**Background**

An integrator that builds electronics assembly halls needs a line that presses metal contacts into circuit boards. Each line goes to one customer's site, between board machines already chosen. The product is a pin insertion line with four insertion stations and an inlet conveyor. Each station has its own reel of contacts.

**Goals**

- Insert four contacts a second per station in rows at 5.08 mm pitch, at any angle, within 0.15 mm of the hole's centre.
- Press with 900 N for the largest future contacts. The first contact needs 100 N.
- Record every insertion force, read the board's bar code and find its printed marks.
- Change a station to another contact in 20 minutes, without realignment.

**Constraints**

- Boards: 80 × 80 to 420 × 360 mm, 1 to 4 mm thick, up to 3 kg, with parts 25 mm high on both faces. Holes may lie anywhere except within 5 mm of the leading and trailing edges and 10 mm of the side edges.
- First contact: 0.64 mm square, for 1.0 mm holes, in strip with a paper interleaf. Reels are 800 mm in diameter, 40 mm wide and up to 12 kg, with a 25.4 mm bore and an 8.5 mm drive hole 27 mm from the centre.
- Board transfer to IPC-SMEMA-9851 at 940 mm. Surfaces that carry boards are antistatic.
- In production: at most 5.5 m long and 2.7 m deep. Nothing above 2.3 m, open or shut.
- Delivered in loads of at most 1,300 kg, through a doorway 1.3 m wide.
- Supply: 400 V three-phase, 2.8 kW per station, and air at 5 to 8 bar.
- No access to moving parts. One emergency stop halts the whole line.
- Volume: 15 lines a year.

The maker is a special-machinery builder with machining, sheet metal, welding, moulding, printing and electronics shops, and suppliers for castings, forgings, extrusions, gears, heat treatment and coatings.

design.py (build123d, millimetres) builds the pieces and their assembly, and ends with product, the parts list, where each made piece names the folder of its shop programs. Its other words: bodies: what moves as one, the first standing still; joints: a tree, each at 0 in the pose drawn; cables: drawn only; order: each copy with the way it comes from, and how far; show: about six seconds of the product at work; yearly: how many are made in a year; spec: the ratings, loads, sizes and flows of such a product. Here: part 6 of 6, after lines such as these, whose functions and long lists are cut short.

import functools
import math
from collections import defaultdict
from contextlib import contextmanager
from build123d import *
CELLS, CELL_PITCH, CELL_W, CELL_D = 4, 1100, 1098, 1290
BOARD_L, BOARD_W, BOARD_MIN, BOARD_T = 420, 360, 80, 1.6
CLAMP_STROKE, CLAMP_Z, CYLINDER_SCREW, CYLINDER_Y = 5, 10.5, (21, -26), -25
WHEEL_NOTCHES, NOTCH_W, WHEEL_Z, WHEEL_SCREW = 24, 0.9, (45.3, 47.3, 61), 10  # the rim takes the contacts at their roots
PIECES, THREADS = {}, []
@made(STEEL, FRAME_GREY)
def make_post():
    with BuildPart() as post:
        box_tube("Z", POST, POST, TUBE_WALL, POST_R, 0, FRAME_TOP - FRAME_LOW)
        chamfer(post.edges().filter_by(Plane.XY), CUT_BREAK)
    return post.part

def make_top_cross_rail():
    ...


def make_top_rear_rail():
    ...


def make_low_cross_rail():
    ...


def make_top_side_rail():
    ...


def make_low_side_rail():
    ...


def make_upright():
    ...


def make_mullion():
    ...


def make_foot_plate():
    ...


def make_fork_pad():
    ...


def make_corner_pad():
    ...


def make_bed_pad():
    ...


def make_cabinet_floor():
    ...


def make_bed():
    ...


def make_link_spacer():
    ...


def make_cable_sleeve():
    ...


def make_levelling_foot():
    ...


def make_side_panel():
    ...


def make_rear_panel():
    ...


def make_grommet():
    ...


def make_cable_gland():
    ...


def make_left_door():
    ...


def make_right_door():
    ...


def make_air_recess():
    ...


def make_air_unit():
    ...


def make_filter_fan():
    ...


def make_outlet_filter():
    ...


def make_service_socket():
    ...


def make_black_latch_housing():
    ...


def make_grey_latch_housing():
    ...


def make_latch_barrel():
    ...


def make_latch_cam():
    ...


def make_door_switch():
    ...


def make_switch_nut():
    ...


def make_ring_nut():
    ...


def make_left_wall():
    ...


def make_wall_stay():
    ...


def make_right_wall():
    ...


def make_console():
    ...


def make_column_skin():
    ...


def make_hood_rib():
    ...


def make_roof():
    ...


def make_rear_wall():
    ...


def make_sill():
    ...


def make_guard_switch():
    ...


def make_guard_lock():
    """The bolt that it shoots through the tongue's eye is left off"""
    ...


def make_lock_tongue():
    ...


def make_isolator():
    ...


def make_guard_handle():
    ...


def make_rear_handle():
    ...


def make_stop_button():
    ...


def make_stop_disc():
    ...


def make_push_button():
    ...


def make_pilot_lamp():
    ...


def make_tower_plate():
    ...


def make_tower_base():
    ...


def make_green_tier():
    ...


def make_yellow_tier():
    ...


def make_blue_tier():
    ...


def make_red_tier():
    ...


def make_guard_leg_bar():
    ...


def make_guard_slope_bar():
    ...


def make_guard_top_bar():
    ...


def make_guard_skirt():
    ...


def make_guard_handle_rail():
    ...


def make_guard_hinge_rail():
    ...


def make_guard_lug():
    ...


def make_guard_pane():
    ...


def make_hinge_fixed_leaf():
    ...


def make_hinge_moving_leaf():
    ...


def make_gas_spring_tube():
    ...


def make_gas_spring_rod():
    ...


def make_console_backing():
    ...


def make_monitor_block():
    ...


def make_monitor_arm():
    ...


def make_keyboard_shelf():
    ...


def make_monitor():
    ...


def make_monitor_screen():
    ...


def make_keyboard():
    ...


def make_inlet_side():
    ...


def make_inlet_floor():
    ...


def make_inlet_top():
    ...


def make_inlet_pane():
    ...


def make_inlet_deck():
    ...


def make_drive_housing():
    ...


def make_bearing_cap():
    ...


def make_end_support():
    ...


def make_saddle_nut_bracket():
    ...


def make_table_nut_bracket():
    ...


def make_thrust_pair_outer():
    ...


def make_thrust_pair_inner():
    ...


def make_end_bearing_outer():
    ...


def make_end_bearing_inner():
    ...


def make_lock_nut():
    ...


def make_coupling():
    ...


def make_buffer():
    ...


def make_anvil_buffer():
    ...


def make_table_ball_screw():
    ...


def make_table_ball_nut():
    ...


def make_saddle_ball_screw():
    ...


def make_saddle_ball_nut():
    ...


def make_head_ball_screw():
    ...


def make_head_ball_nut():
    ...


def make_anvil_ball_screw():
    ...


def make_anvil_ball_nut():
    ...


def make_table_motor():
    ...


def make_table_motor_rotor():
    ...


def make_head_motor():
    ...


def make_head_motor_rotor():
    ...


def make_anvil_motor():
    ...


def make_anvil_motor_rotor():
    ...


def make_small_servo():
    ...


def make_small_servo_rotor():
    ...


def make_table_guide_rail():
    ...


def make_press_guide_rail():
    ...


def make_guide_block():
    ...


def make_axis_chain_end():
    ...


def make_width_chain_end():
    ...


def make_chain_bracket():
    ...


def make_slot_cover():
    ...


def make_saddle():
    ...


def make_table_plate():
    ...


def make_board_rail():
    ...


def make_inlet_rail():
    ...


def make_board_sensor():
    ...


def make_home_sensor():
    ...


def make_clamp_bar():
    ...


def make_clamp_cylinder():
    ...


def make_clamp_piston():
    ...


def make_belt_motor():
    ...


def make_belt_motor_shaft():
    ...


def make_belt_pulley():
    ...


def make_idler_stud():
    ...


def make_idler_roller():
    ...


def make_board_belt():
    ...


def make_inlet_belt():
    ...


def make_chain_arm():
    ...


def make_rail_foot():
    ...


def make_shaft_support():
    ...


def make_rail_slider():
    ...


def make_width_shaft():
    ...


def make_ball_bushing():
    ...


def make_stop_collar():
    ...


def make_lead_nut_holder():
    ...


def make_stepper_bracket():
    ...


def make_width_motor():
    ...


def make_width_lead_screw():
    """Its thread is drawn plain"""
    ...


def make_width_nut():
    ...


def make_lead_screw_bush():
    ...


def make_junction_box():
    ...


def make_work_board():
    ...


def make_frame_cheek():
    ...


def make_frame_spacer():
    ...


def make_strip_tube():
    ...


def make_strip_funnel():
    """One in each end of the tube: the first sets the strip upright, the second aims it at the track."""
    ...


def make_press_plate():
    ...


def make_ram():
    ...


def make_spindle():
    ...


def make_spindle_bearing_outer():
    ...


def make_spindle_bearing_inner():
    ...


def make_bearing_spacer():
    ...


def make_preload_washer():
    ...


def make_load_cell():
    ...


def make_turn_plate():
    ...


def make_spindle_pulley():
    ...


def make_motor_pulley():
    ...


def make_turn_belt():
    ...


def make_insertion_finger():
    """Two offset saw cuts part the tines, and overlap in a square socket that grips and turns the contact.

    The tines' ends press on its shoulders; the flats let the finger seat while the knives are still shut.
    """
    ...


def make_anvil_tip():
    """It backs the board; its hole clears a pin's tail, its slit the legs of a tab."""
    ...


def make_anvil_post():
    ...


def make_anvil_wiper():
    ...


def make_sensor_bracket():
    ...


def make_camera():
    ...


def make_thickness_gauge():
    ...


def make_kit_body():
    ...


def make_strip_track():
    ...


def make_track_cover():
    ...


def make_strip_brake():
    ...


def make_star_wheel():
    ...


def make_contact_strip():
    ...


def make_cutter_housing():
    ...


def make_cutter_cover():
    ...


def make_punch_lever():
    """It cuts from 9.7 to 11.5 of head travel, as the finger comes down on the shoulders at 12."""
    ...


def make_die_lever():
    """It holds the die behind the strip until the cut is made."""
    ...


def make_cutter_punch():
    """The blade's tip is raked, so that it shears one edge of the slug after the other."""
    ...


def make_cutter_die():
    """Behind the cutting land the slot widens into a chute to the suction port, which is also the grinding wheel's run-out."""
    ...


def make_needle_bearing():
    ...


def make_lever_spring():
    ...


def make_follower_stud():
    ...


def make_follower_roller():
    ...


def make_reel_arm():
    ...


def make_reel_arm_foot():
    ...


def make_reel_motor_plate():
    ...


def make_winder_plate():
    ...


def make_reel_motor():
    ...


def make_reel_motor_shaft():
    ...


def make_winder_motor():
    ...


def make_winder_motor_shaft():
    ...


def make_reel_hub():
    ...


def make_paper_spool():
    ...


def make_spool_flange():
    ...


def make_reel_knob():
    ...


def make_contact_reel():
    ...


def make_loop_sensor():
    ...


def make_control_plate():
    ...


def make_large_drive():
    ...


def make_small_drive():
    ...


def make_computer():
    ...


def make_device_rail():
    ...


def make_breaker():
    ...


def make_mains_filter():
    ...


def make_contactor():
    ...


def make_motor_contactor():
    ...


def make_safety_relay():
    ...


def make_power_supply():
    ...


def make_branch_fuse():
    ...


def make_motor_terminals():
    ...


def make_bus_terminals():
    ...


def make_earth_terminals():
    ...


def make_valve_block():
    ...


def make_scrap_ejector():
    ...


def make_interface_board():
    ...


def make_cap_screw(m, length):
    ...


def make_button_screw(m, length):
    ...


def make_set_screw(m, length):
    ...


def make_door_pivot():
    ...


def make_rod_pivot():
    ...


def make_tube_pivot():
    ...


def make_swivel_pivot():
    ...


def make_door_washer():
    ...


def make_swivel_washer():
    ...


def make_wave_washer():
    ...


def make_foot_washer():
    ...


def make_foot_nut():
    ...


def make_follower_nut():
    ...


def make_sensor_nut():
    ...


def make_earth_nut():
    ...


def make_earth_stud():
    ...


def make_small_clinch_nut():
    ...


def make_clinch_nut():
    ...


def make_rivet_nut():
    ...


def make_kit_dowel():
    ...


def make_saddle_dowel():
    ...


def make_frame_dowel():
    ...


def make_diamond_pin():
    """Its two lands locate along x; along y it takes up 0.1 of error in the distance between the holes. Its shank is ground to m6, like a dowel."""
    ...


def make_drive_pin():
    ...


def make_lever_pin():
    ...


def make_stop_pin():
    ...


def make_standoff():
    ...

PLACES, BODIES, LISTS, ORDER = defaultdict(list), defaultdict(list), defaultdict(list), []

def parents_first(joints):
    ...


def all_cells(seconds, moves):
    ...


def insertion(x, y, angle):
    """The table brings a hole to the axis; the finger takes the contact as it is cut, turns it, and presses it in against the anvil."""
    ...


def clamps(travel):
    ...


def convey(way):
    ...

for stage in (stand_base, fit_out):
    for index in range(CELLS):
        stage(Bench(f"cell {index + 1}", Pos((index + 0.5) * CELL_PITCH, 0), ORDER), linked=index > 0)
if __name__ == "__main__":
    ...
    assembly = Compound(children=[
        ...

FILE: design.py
        *[place * make_top_cross_rail() for place in PLACES["Top cross rail"]],  # Top cross rail
        *[place * make_top_rear_rail() for place in PLACES["Top rear rail"]],  # Top rear rail
        *[place * make_low_cross_rail() for place in PLACES["Low cross rail"]],  # Low cross rail
        *[place * make_top_side_rail() for place in PLACES["Top side rail"]],  # Top side rail
        *[place * make_low_side_rail() for place in PLACES["Low side rail"]],  # Low side rail
        *[place * make_upright() for place in PLACES["Upright"]],  # Upright
        *[place * make_mullion() for place in PLACES["Mullion"]],  # Mullion
        *[place * make_foot_plate() for place in PLACES["Foot plate"]],  # Foot plate
        *[place * make_fork_pad() for place in PLACES["Fork pad"]],  # Fork pad
        *[place * make_corner_pad() for place in PLACES["Corner pad"]],  # Corner pad
        *[place * make_bed_pad() for place in PLACES["Bed pad"]],  # Bed pad
        *[place * make_cabinet_floor() for place in PLACES["Cabinet floor"]],  # Cabinet floor
        *[place * make_bed() for place in PLACES["Bed"]],  # Bed
        *[place * make_link_spacer() for place in PLACES["Link spacer"]],  # Link spacer
        *[place * make_cable_sleeve() for place in PLACES["Cable sleeve"]],  # Cable sleeve
        *[place * make_levelling_foot() for place in PLACES["Levelling foot"]],  # Levelling foot
        *[place * make_side_panel() for place in PLACES["Side panel"]],  # Side panel
        *[place * make_rear_panel() for place in PLACES["Rear panel"]],  # Rear panel
        *[place * make_grommet() for place in PLACES["Grommet"]],  # Grommet
        *[place * make_cable_gland() for place in PLACES["Cable gland"]],  # Cable gland
        *[place * make_left_door() for place in PLACES["Left door"]],  # Left door
        *[place * make_right_door() for place in PLACES["Right door"]],  # Right door
        *[place * make_air_recess() for place in PLACES["Air recess"]],  # Air recess
        *[place * make_air_unit() for place in PLACES["Air unit"]],  # Air unit
        *[place * make_filter_fan() for place in PLACES["Filter fan"]],  # Filter fan
        *[place * make_outlet_filter() for place in PLACES["Outlet filter"]],  # Outlet filter
        *[place * make_service_socket() for place in PLACES["Service socket"]],  # Service socket
        *[place * make_black_latch_housing() for place in PLACES["Black latch housing"]],  # Black latch housing
        *[place * make_grey_latch_housing() for place in PLACES["Grey latch housing"]],  # Grey latch housing
        *[place * make_latch_barrel() for place in PLACES["Latch barrel"]],  # Latch barrel
        *[place * make_latch_cam() for place in PLACES["Latch cam"]],  # Latch cam
        *[place * make_door_switch() for place in PLACES["Door switch"]],  # Door switch
        *[place * make_switch_nut() for place in PLACES["Switch nut"]],  # Switch nut
        *[place * make_ring_nut() for place in PLACES["Ring nut"]],  # Ring nut
        *[place * make_left_wall() for place in PLACES["Left wall"]],  # Left wall
        *[place * make_wall_stay() for place in PLACES["Wall stay"]],  # Wall stay
        *[place * make_right_wall() for place in PLACES["Right wall"]],  # Right wall
        *[place * make_console() for place in PLACES["Console"]],  # Console
        *[place * make_column_skin() for place in PLACES["Column skin"]],  # Column skin
        *[place * make_hood_rib() for place in PLACES["Hood rib"]],  # Hood rib
        *[place * make_roof() for place in PLACES["Roof"]],  # Roof
        *[place * make_rear_wall() for place in PLACES["Rear wall"]],  # Rear wall
        *[place * make_sill() for place in PLACES["Sill"]],  # Sill
        *[place * make_guard_switch() for place in PLACES["Guard switch"]],  # Guard switch
        *[place * make_guard_lock() for place in PLACES["Guard lock"]],  # Guard lock
        *[place * make_lock_tongue() for place in PLACES["Lock tongue"]],  # Lock tongue
        *[place * make_isolator() for place in PLACES["Isolator"]],  # Isolator
        *[place * make_guard_handle() for place in PLACES["Guard handle"]],  # Guard handle
        *[place * make_rear_handle() for place in PLACES["Rear handle"]],  # Rear handle
        *[place * make_stop_button() for place in PLACES["Stop button"]],  # Stop button
        *[place * make_stop_disc() for place in PLACES["Stop disc"]],  # Stop disc
        *[place * make_push_button() for place in PLACES["Push button"]],  # Push button
        *[place * make_pilot_lamp() for place in PLACES["Pilot lamp"]],  # Pilot lamp
        *[place * make_tower_plate() for place in PLACES["Tower plate"]],  # Tower plate
        *[place * make_tower_base() for place in PLACES["Tower base"]],  # Tower base
        *[place * make_green_tier() for place in PLACES["Green tier"]],  # Green tier
        *[place * make_yellow_tier() for place in PLACES["Yellow tier"]],  # Yellow tier
        *[place * make_blue_tier() for place in PLACES["Blue tier"]],  # Blue tier
        *[place * make_red_tier() for place in PLACES["Red tier"]],  # Red tier
        *[place * make_guard_leg_bar() for place in PLACES["Guard leg bar"]],  # Guard leg bar
        *[place * make_guard_slope_bar() for place in PLACES["Guard slope bar"]],  # Guard slope bar
        *[place * make_guard_top_bar() for place in PLACES["Guard top bar"]],  # Guard top bar
        *[place * make_guard_skirt() for place in PLACES["Guard skirt"]],  # Guard skirt
        *[place * make_guard_handle_rail() for place in PLACES["Guard handle rail"]],  # Guard handle rail
        *[place * make_guard_hinge_rail() for place in PLACES["Guard hinge rail"]],  # Guard hinge rail
        *[place * make_guard_lug() for place in PLACES["Guard lug"]],  # Guard lug
        *[place * make_guard_pane() for place in PLACES["Guard pane"]],  # Guard pane
        *[place * make_hinge_fixed_leaf() for place in PLACES["Hinge fixed leaf"]],  # Hinge fixed leaf
        *[place * make_hinge_moving_leaf() for place in PLACES["Hinge moving leaf"]],  # Hinge moving leaf
        *[place * make_gas_spring_tube() for place in PLACES["Gas spring tube"]],  # Gas spring tube
        *[place * make_gas_spring_rod() for place in PLACES["Gas spring rod"]],  # Gas spring rod
        *[place * make_console_backing() for place in PLACES["Console backing"]],  # Console backing
        *[place * make_monitor_block() for place in PLACES["Monitor block"]],  # Monitor block
        *[place * make_monitor_arm() for place in PLACES["Monitor arm"]],  # Monitor arm
        *[place * make_keyboard_shelf() for place in PLACES["Keyboard shelf"]],  # Keyboard shelf
        *[place * make_monitor() for place in PLACES["Monitor"]],  # Monitor
        *[place * make_monitor_screen() for place in PLACES["Monitor screen"]],  # Monitor screen
        *[place * make_keyboard() for place in PLACES["Keyboard"]],  # Keyboard
        *[place * make_inlet_side() for place in PLACES["Inlet side"]],  # Inlet side
        *[place * make_inlet_floor() for place in PLACES["Inlet floor"]],  # Inlet floor
        *[place * make_inlet_top() for place in PLACES["Inlet top"]],  # Inlet top
        *[place * make_inlet_pane() for place in PLACES["Inlet pane"]],  # Inlet pane
        *[place * make_inlet_deck() for place in PLACES["Inlet deck"]],  # Inlet deck
        *[place * make_drive_housing() for place in PLACES["Drive housing"]],  # Drive housing
        *[place * make_bearing_cap() for place in PLACES["Bearing cap"]],  # Bearing cap
        *[place * make_end_support() for place in PLACES["End support"]],  # End support
        *[place * make_saddle_nut_bracket() for place in PLACES["Saddle nut bracket"]],  # Saddle nut bracket
        *[place * make_table_nut_bracket() for place in PLACES["Table nut bracket"]],  # Table nut bracket
        *[place * make_thrust_pair_outer() for place in PLACES["Thrust pair outer"]],  # Thrust pair outer
        *[place * make_thrust_pair_inner() for place in PLACES["Thrust pair inner"]],  # Thrust pair inner
        *[place * make_end_bearing_outer() for place in PLACES["End bearing outer"]],  # End bearing outer
        *[place * make_end_bearing_inner() for place in PLACES["End bearing inner"]],  # End bearing inner
        *[place * make_lock_nut() for place in PLACES["Lock nut"]],  # Lock nut
        *[place * make_coupling() for place in PLACES["Coupling"]],  # Coupling
        *[place * make_buffer() for place in PLACES["Buffer"]],  # Buffer
        *[place * make_anvil_buffer() for place in PLACES["Anvil buffer"]],  # Anvil buffer
        *[place * make_table_ball_screw() for place in PLACES["Table ball screw"]],  # Table ball screw
        *[place * make_table_ball_nut() for place in PLACES["Table ball nut"]],  # Table ball nut
        *[place * make_saddle_ball_screw() for place in PLACES["Saddle ball screw"]],  # Saddle ball screw
        *[place * make_saddle_ball_nut() for place in PLACES["Saddle ball nut"]],  # Saddle ball nut
        *[place * make_head_ball_screw() for place in PLACES["Head ball screw"]],  # Head ball screw
        *[place * make_head_ball_nut() for place in PLACES["Head ball nut"]],  # Head ball nut
        *[place * make_anvil_ball_screw() for place in PLACES["Anvil ball screw"]],  # Anvil ball screw
        *[place * make_anvil_ball_nut() for place in PLACES["Anvil ball nut"]],  # Anvil ball nut
        *[place * make_table_motor() for place in PLACES["Table motor"]],  # Table motor
        *[place * make_table_motor_rotor() for place in PLACES["Table motor rotor"]],  # Table motor rotor
        *[place * make_head_motor() for place in PLACES["Head motor"]],  # Head motor
        *[place * make_head_motor_rotor() for place in PLACES["Head motor rotor"]],  # Head motor rotor
        *[place * make_anvil_motor() for place in PLACES["Anvil motor"]],  # Anvil motor
        *[place * make_anvil_motor_rotor() for place in PLACES["Anvil motor rotor"]],  # Anvil motor rotor
        *[place * make_small_servo() for place in PLACES["Small servo"]],  # Small servo
        *[place * make_small_servo_rotor() for place in PLACES["Small servo rotor"]],  # Small servo rotor
        *[place * make_table_guide_rail() for place in PLACES["Table guide rail"]],  # Table guide rail
        *[place * make_press_guide_rail() for place in PLACES["Press guide rail"]],  # Press guide rail
        *[place * make_guide_block() for place in PLACES["Guide block"]],  # Guide block
        *[place * make_axis_chain_end() for place in PLACES["Axis chain end"]],  # Axis chain end
        *[place * make_width_chain_end() for place in PLACES["Width chain end"]],  # Width chain end
        *[place * make_chain_bracket() for place in PLACES["Chain bracket"]],  # Chain bracket
        *[place * make_slot_cover() for place in PLACES["Slot cover"]],  # Slot cover
        *[place * make_saddle() for place in PLACES["Saddle"]],  # Saddle
        *[place * make_table_plate() for place in PLACES["Table plate"]],  # Table plate
        *[place * make_board_rail() for place in PLACES["Board rail"]],  # Board rail
        *[place * make_inlet_rail() for place in PLACES["Inlet rail"]],  # Inlet rail
        *[place * make_board_sensor() for place in PLACES["Board sensor"]],  # Board sensor
        *[place * make_home_sensor() for place in PLACES["Home sensor"]],  # Home sensor
        *[place * make_clamp_bar() for place in PLACES["Clamp bar"]],  # Clamp bar
        *[place * make_clamp_cylinder() for place in PLACES["Clamp cylinder"]],  # Clamp cylinder
        *[place * make_clamp_piston() for place in PLACES["Clamp piston"]],  # Clamp piston
        *[place * make_belt_motor() for place in PLACES["Belt motor"]],  # Belt motor
        *[place * make_belt_motor_shaft() for place in PLACES["Belt motor shaft"]],  # Belt motor shaft
        *[place * make_belt_pulley() for place in PLACES["Belt pulley"]],  # Belt pulley
        *[place * make_idler_stud() for place in PLACES["Idler stud"]],  # Idler stud
        *[place * make_idler_roller() for place in PLACES["Idler roller"]],  # Idler roller
        *[place * make_board_belt() for place in PLACES["Board belt"]],  # Board belt
        *[place * make_inlet_belt() for place in PLACES["Inlet belt"]],  # Inlet belt
        *[place * make_chain_arm() for place in PLACES["Chain arm"]],  # Chain arm
        *[place * make_rail_foot() for place in PLACES["Rail foot"]],  # Rail foot
        *[place * make_shaft_support() for place in PLACES["Shaft support"]],  # Shaft support
        *[place * make_rail_slider() for place in PLACES["Rail slider"]],  # Rail slider
        *[place * make_width_shaft() for place in PLACES["Width shaft"]],  # Width shaft
        *[place * make_ball_bushing() for place in PLACES["Ball bushing"]],  # Ball bushing
        *[place * make_stop_collar() for place in PLACES["Stop collar"]],  # Stop collar
        *[place * make_lead_nut_holder() for place in PLACES["Lead nut holder"]],  # Lead nut holder
        *[place * make_stepper_bracket() for place in PLACES["Stepper bracket"]],  # Stepper bracket
        *[place * make_width_motor() for place in PLACES["Width motor"]],  # Width motor
        *[place * make_width_lead_screw() for place in PLACES["Width lead screw"]],  # Width lead screw
        *[place * make_width_nut() for place in PLACES["Width nut"]],  # Width nut
        *[place * make_lead_screw_bush() for place in PLACES["Lead screw bush"]],  # Lead screw bush
        *[place * make_junction_box() for place in PLACES["Junction box"]],  # Junction box
        *[place * make_work_board() for place in PLACES["Work board"]],  # Work board
        *[place * make_frame_cheek() for place in PLACES["Frame cheek"]],  # Frame cheek
        *[place * make_frame_spacer() for place in PLACES["Frame spacer"]],  # Frame spacer
        *[place * make_strip_tube() for place in PLACES["Strip tube"]],  # Strip tube
        *[place * make_strip_funnel() for place in PLACES["Strip funnel"]],  # Strip funnel
        *[place * make_press_plate() for place in PLACES["Press plate"]],  # Press plate
        *[place * make_ram() for place in PLACES["Ram"]],  # Ram
        *[place * make_spindle() for place in PLACES["Spindle"]],  # Spindle
        *[place * make_spindle_bearing_outer() for place in PLACES["Spindle bearing outer"]],  # Spindle bearing outer
        *[place * make_spindle_bearing_inner() for place in PLACES["Spindle bearing inner"]],  # Spindle bearing inner
        *[place * make_bearing_spacer() for place in PLACES["Bearing spacer"]],  # Bearing spacer
        *[place * make_preload_washer() for place in PLACES["Preload washer"]],  # Preload washer
        *[place * make_load_cell() for place in PLACES["Load cell"]],  # Load cell
        *[place * make_turn_plate() for place in PLACES["Turn plate"]],  # Turn plate
        *[place * make_spindle_pulley() for place in PLACES["Spindle pulley"]],  # Spindle pulley
        *[place * make_motor_pulley() for place in PLACES["Motor pulley"]],  # Motor pulley
        *[place * make_turn_belt() for place in PLACES["Turn belt"]],  # Turn belt
        *[place * make_insertion_finger() for place in PLACES["Insertion finger"]],  # Insertion finger
        *[place * make_anvil_tip() for place in PLACES["Anvil tip"]],  # Anvil tip
        *[place * make_anvil_post() for place in PLACES["Anvil post"]],  # Anvil post
        *[place * make_anvil_wiper() for place in PLACES["Anvil wiper"]],  # Anvil wiper
        *[place * make_sensor_bracket() for place in PLACES["Sensor bracket"]],  # Sensor bracket
        *[place * make_camera() for place in PLACES["Camera"]],  # Camera
        *[place * make_thickness_gauge() for place in PLACES["Thickness gauge"]],  # Thickness gauge
        *[place * make_kit_body() for place in PLACES["Kit body"]],  # Kit body
        *[place * make_strip_track() for place in PLACES["Strip track"]],  # Strip track
        *[place * make_track_cover() for place in PLACES["Track cover"]],  # Track cover
        *[place * make_strip_brake() for place in PLACES["Strip brake"]],  # Strip brake
        *[place * make_star_wheel() for place in PLACES["Star wheel"]],  # Star wheel
        *[place * make_contact_strip() for place in PLACES["Contact strip"]],  # Contact strip
        *[place * make_cutter_housing() for place in PLACES["Cutter housing"]],  # Cutter housing
        *[place * make_cutter_cover() for place in PLACES["Cutter cover"]],  # Cutter cover
        *[place * make_punch_lever() for place in PLACES["Punch lever"]],  # Punch lever
        *[place * make_die_lever() for place in PLACES["Die lever"]],  # Die lever
        *[place * make_cutter_punch() for place in PLACES["Cutter punch"]],  # Cutter punch
        *[place * make_cutter_die() for place in PLACES["Cutter die"]],  # Cutter die
        *[place * make_needle_bearing() for place in PLACES["Needle bearing"]],  # Needle bearing
        *[place * make_lever_spring() for place in PLACES["Lever spring"]],  # Lever spring
        *[place * make_follower_stud() for place in PLACES["Follower stud"]],  # Follower stud
        *[place * make_follower_roller() for place in PLACES["Follower roller"]],  # Follower roller
        *[place * make_reel_arm() for place in PLACES["Reel arm"]],  # Reel arm
        *[place * make_reel_arm_foot() for place in PLACES["Reel arm foot"]],  # Reel arm foot
        *[place * make_reel_motor_plate() for place in PLACES["Reel motor plate"]],  # Reel motor plate
        *[place * make_winder_plate() for place in PLACES["Winder plate"]],  # Winder plate
        *[place * make_reel_motor() for place in PLACES["Reel motor"]],  # Reel motor
        *[place * make_reel_motor_shaft() for place in PLACES["Reel motor shaft"]],  # Reel motor shaft
        *[place * make_winder_motor() for place in PLACES["Winder motor"]],  # Winder motor
        *[place * make_winder_motor_shaft() for place in PLACES["Winder motor shaft"]],  # Winder motor shaft
        *[place * make_reel_hub() for place in PLACES["Reel hub"]],  # Reel hub
        *[place * make_paper_spool() for place in PLACES["Paper spool"]],  # Paper spool
        *[place * make_spool_flange() for place in PLACES["Spool flange"]],  # Spool flange
        *[place * make_reel_knob() for place in PLACES["Reel knob"]],  # Reel knob
        *[place * make_contact_reel() for place in PLACES["Contact reel"]],  # Contact reel
        *[place * make_loop_sensor() for place in PLACES["Loop sensor"]],  # Loop sensor
        *[place * make_control_plate() for place in PLACES["Control plate"]],  # Control plate
        *[place * make_large_drive() for place in PLACES["Large drive"]],  # Large drive
        *[place * make_small_drive() for place in PLACES["Small drive"]],  # Small drive
        *[place * make_computer() for place in PLACES["Computer"]],  # Computer
        *[place * make_device_rail() for place in PLACES["Device rail"]],  # Device rail
        *[place * make_breaker() for place in PLACES["Breaker"]],  # Breaker
        *[place * make_mains_filter() for place in PLACES["Mains filter"]],  # Mains filter
        *[place * make_contactor() for place in PLACES["Contactor"]],  # Contactor
        *[place * make_motor_contactor() for place in PLACES["Motor contactor"]],  # Motor contactor
        *[place * make_safety_relay() for place in PLACES["Safety relay"]],  # Safety relay
        *[place * make_power_supply() for place in PLACES["Power supply"]],  # Power supply
        *[place * make_branch_fuse() for place in PLACES["Branch fuse"]],  # Branch fuse
        *[place * make_motor_terminals() for place in PLACES["Motor terminals"]],  # Motor terminals
        *[place * make_bus_terminals() for place in PLACES["Bus terminals"]],  # Bus terminals
        *[place * make_earth_terminals() for place in PLACES["Earth terminals"]],  # Earth terminals
        *[place * make_valve_block() for place in PLACES["Valve block"]],  # Valve block

        *[place * make_scrap_ejector() for place in PLACES["Scrap ejector"]],  # Scrap ejector
        *[place * make_interface_board() for place in PLACES["Interface board"]],  # Interface board
        *[place * make_door_pivot() for place in PLACES["Door pivot"]],  # Door pivot
        *[place * make_rod_pivot() for place in PLACES["Rod pivot"]],  # Rod pivot
        *[place * make_tube_pivot() for place in PLACES["Tube pivot"]],  # Tube pivot
        *[place * make_swivel_pivot() for place in PLACES["Swivel pivot"]],  # Swivel pivot
        *[place * make_door_washer() for place in PLACES["Door washer"]],  # Door washer
        *[place * make_swivel_washer() for place in PLACES["Swivel washer"]],  # Swivel washer
        *[place * make_wave_washer() for place in PLACES["Wave washer"]],  # Wave washer
        *[place * make_foot_washer() for place in PLACES["Foot washer"]],  # Foot washer
        *[place * make_foot_nut() for place in PLACES["Foot nut"]],  # Foot nut
        *[place * make_follower_nut() for place in PLACES["Follower nut"]],  # Follower nut
        *[place * make_sensor_nut() for place in PLACES["Sensor nut"]],  # Sensor nut
        *[place * make_earth_nut() for place in PLACES["Earth nut"]],  # Earth nut
        *[place * make_earth_stud() for place in PLACES["Earth stud"]],  # Earth stud
        *[place * make_small_clinch_nut() for place in PLACES["Small clinch nut"]],  # Small clinch nut
        *[place * make_clinch_nut() for place in PLACES["Clinch nut"]],  # Clinch nut
        *[place * make_rivet_nut() for place in PLACES["Rivet nut"]],  # Rivet nut
        *[place * make_kit_dowel() for place in PLACES["Kit dowel"]],  # Kit dowel
        *[place * make_saddle_dowel() for place in PLACES["Saddle dowel"]],  # Saddle dowel
        *[place * make_frame_dowel() for place in PLACES["Frame dowel"]],  # Frame dowel
        *[place * make_diamond_pin() for place in PLACES["Diamond pin"]],  # Diamond pin
        *[place * make_drive_pin() for place in PLACES["Drive pin"]],  # Drive pin
        *[place * make_lever_pin() for place in PLACES["Lever pin"]],  # Lever pin
        *[place * make_stop_pin() for place in PLACES["Stop pin"]],  # Stop pin
        *[place * make_standoff() for place in PLACES["Standoff"]],  # Standoff
        *[place * make_button_screw(3, 6) for place in PLACES["Button screw M3x6"]],  # Button screw M3x6
        *[place * make_button_screw(3, 8) for place in PLACES["Button screw M3x8"]],  # Button screw M3x8
        *[place * make_button_screw(4, 10) for place in PLACES["Button screw M4x10"]],  # Button screw M4x10
        *[place * make_button_screw(4, 12) for place in PLACES["Button screw M4x12"]],  # Button screw M4x12
        *[place * make_button_screw(4, 20) for place in PLACES["Button screw M4x20"]],  # Button screw M4x20
        *[place * make_button_screw(5, 6) for place in PLACES["Button screw M5x6"]],  # Button screw M5x6
        *[place * make_button_screw(5, 8) for place in PLACES["Button screw M5x8"]],  # Button screw M5x8
        *[place * make_button_screw(5, 10) for place in PLACES["Button screw M5x10"]],  # Button screw M5x10
        *[place * make_button_screw(5, 12) for place in PLACES["Button screw M5x12"]],  # Button screw M5x12
        *[place * make_button_screw(5, 16) for place in PLACES["Button screw M5x16"]],  # Button screw M5x16
        *[place * make_button_screw(6, 10) for place in PLACES["Button screw M6x10"]],  # Button screw M6x10
        *[place * make_button_screw(6, 12) for place in PLACES["Button screw M6x12"]],  # Button screw M6x12
        *[place * make_button_screw(6, 16) for place in PLACES["Button screw M6x16"]],  # Button screw M6x16
        *[place * make_button_screw(8, 20) for place in PLACES["Button screw M8x20"]],  # Button screw M8x20
        *[place * make_cap_screw(3, 8) for place in PLACES["Cap screw M3x8"]],  # Cap screw M3x8
        *[place * make_cap_screw(3, 12) for place in PLACES["Cap screw M3x12"]],  # Cap screw M3x12
        *[place * make_cap_screw(3, 16) for place in PLACES["Cap screw M3x16"]],  # Cap screw M3x16
        *[place * make_cap_screw(4, 10) for place in PLACES["Cap screw M4x10"]],  # Cap screw M4x10
        *[place * make_cap_screw(4, 12) for place in PLACES["Cap screw M4x12"]],  # Cap screw M4x12
        *[place * make_cap_screw(4, 16) for place in PLACES["Cap screw M4x16"]],  # Cap screw M4x16
        *[place * make_cap_screw(4, 20) for place in PLACES["Cap screw M4x20"]],  # Cap screw M4x20
        *[place * make_cap_screw(4, 35) for place in PLACES["Cap screw M4x35"]],  # Cap screw M4x35
        *[place * make_cap_screw(5, 10) for place in PLACES["Cap screw M5x10"]],  # Cap screw M5x10
        *[place * make_cap_screw(5, 12) for place in PLACES["Cap screw M5x12"]],  # Cap screw M5x12
        *[place * make_cap_screw(5, 16) for place in PLACES["Cap screw M5x16"]],  # Cap screw M5x16
        *[place * make_cap_screw(5, 20) for place in PLACES["Cap screw M5x20"]],  # Cap screw M5x20
        *[place * make_cap_screw(5, 30) for place in PLACES["Cap screw M5x30"]],  # Cap screw M5x30
        *[place * make_cap_screw(5, 40) for place in PLACES["Cap screw M5x40"]],  # Cap screw M5x40
        *[place * make_cap_screw(5, 45) for place in PLACES["Cap screw M5x45"]],  # Cap screw M5x45
        *[place * make_cap_screw(6, 12) for place in PLACES["Cap screw M6x12"]],  # Cap screw M6x12
        *[place * make_cap_screw(6, 16) for place in PLACES["Cap screw M6x16"]],  # Cap screw M6x16
        *[place * make_cap_screw(6, 20) for place in PLACES["Cap screw M6x20"]],  # Cap screw M6x20
        *[place * make_cap_screw(6, 30) for place in PLACES["Cap screw M6x30"]],  # Cap screw M6x30
        *[place * make_cap_screw(6, 35) for place in PLACES["Cap screw M6x35"]],  # Cap screw M6x35
        *[place * make_cap_screw(6, 50) for place in PLACES["Cap screw M6x50"]],  # Cap screw M6x50
        *[place * make_cap_screw(8, 20) for place in PLACES["Cap screw M8x20"]],  # Cap screw M8x20
        *[place * make_cap_screw(8, 35) for place in PLACES["Cap screw M8x35"]],  # Cap screw M8x35
        *[place * make_cap_screw(8, 40) for place in PLACES["Cap screw M8x40"]],  # Cap screw M8x40
        *[place * make_cap_screw(8, 55) for place in PLACES["Cap screw M8x55"]],  # Cap screw M8x55
        *[place * make_cap_screw(10, 40) for place in PLACES["Cap screw M10x40"]],  # Cap screw M10x40
        *[place * make_cap_screw(10, 45) for place in PLACES["Cap screw M10x45"]],  # Cap screw M10x45
        *[place * make_set_screw(3, 3) for place in PLACES["Set screw M3x3"]],  # Set screw M3x3
        *[place * make_set_screw(3, 5) for place in PLACES["Set screw M3x5"]],  # Set screw M3x5
        *[place * make_set_screw(4, 4) for place in PLACES["Set screw M4x4"]],  # Set screw M4x4
        *[place * make_set_screw(4, 5) for place in PLACES["Set screw M4x5"]],  # Set screw M4x5
        *[place * make_set_screw(4, 6) for place in PLACES["Set screw M4x6"]],  # Set screw M4x6
        *[place * make_set_screw(5, 8) for place in PLACES["Set screw M5x8"]],  # Set screw M5x8
        *[place * make_set_screw(5, 10) for place in PLACES["Set screw M5x10"]],  # Set screw M5x10
    ])

product = {
    "name": "Four-cell pin insertion line",
    "yearly": 15,
    "pieces": PIECES,
    "bodies": dict(BODIES),
    # A cell's slots are guarded by its neighbours; the inlet's and the last one's by the machines before and after, which are left out
    # A monitor that is swung aside stands over the guard to its left: it is swung back before that guard is moved
    "joints": parents_first(LISTS["joints"]),
    # A cutter lever stays where its groove pushes it; its spring opens it 0.5 further, by the groove's play
    **{word: LISTS[word] for word in ("joins", "stops", "loops", "couples", "followers", "springs", "drives", "tools")},
    # Supply rails of one cell
    #   3 x 400 V, 16 A: hall cable, isolator, breaker, mains filter; from there to the 24 V supply, and through the safety
    #   contactor to the seven servo drives (the small ones between one phase and neutral, 230 V).
    #   24 V, 20 A, in five fused branches: computer and monitor (5 A), bus terminals (2 A), the drives' logic and brakes (5 A),
    #   safety relay and interface board (2 A), and through the motor contactor to the motor terminals (10 A).
    #   Air, 6 bar: service unit in the left door to the valve block, and on to the clamps and the scrap ejector.
    # Servo motors, each by one orange cable with power, encoder and brake cores
    #   table X: large drive 1, set to the motor's 5.4 A peak, 0.75 mm2 in a slim cable for the energy chain.
    #   head (brake), table Y, anvil (brake): large drives 2 to 4, 9 A peak, 1.5 mm2.
    #   finger, feed, anvil turn: small drives 1 to 3, 3 A peak, 0.75 mm2.
    # Motor terminals, by grey cables; those to the table and the inlet also hold the sensors' cores, and end in a distribution box
    #   DC motors (3 A): reel, paper winder, two belt motors with their encoders. Steppers (1.5 A): two width motors.
    #   Inputs: board sensor, two home sensors. Likewise for the inlet, from the first cell.
    # Bus terminals, by grey cables
    #   Inputs: two load cells, start and stop buttons, loop sensor, pressure switch. Outputs: pilot lamp, filter fan, the interface board's channels.
    # Interface board: signal tower, two valves, SMEMA handshake. Computer: two cameras, thickness gauge, monitor, sockets.
    # Stop circuit (IEC 60204-1, category 1): stop button, guard switch, guard lock and both door switches, two channels each, and the reset button go to the
    #   safety relay. It has the drives brake at once, and after 0.2 s drops their safe torque off, the air dump valve, the contactor and the
    #   motor contactor, so that no motor has power; both brakes close, and only then may the guard lock open.
    #   The cells' relays are linked, so one button stops the line.
    # A cable holds all the cores to its unit; mains links are drawn thinner than they are, and ducts and ties are left off
    "cables": LISTS["cables"],
    "order": ORDER,
    "show": [
        all_cells(0.3, clamps(CLAMP_Z - CLAMP_STROKE - BOARD_T)),
        *insertion(-200, 60, 90), *insertion(0, 330, -90), *insertion(200, 170, 180),
        all_cells(0.6, {"table X": 0, "table Y": 0, "head": 0, **clamps(0)}),
        all_cells(0.5, {"feed": 360 / WHEEL_NOTCHES, "reel": 60, "paper winder": 120, **convey(150)}),
    ],
    "spec": {"grams": CELLS * 1115000, "volts": 400, "watts": CELLS * 2800, "loads": LISTS["loads"]},
}
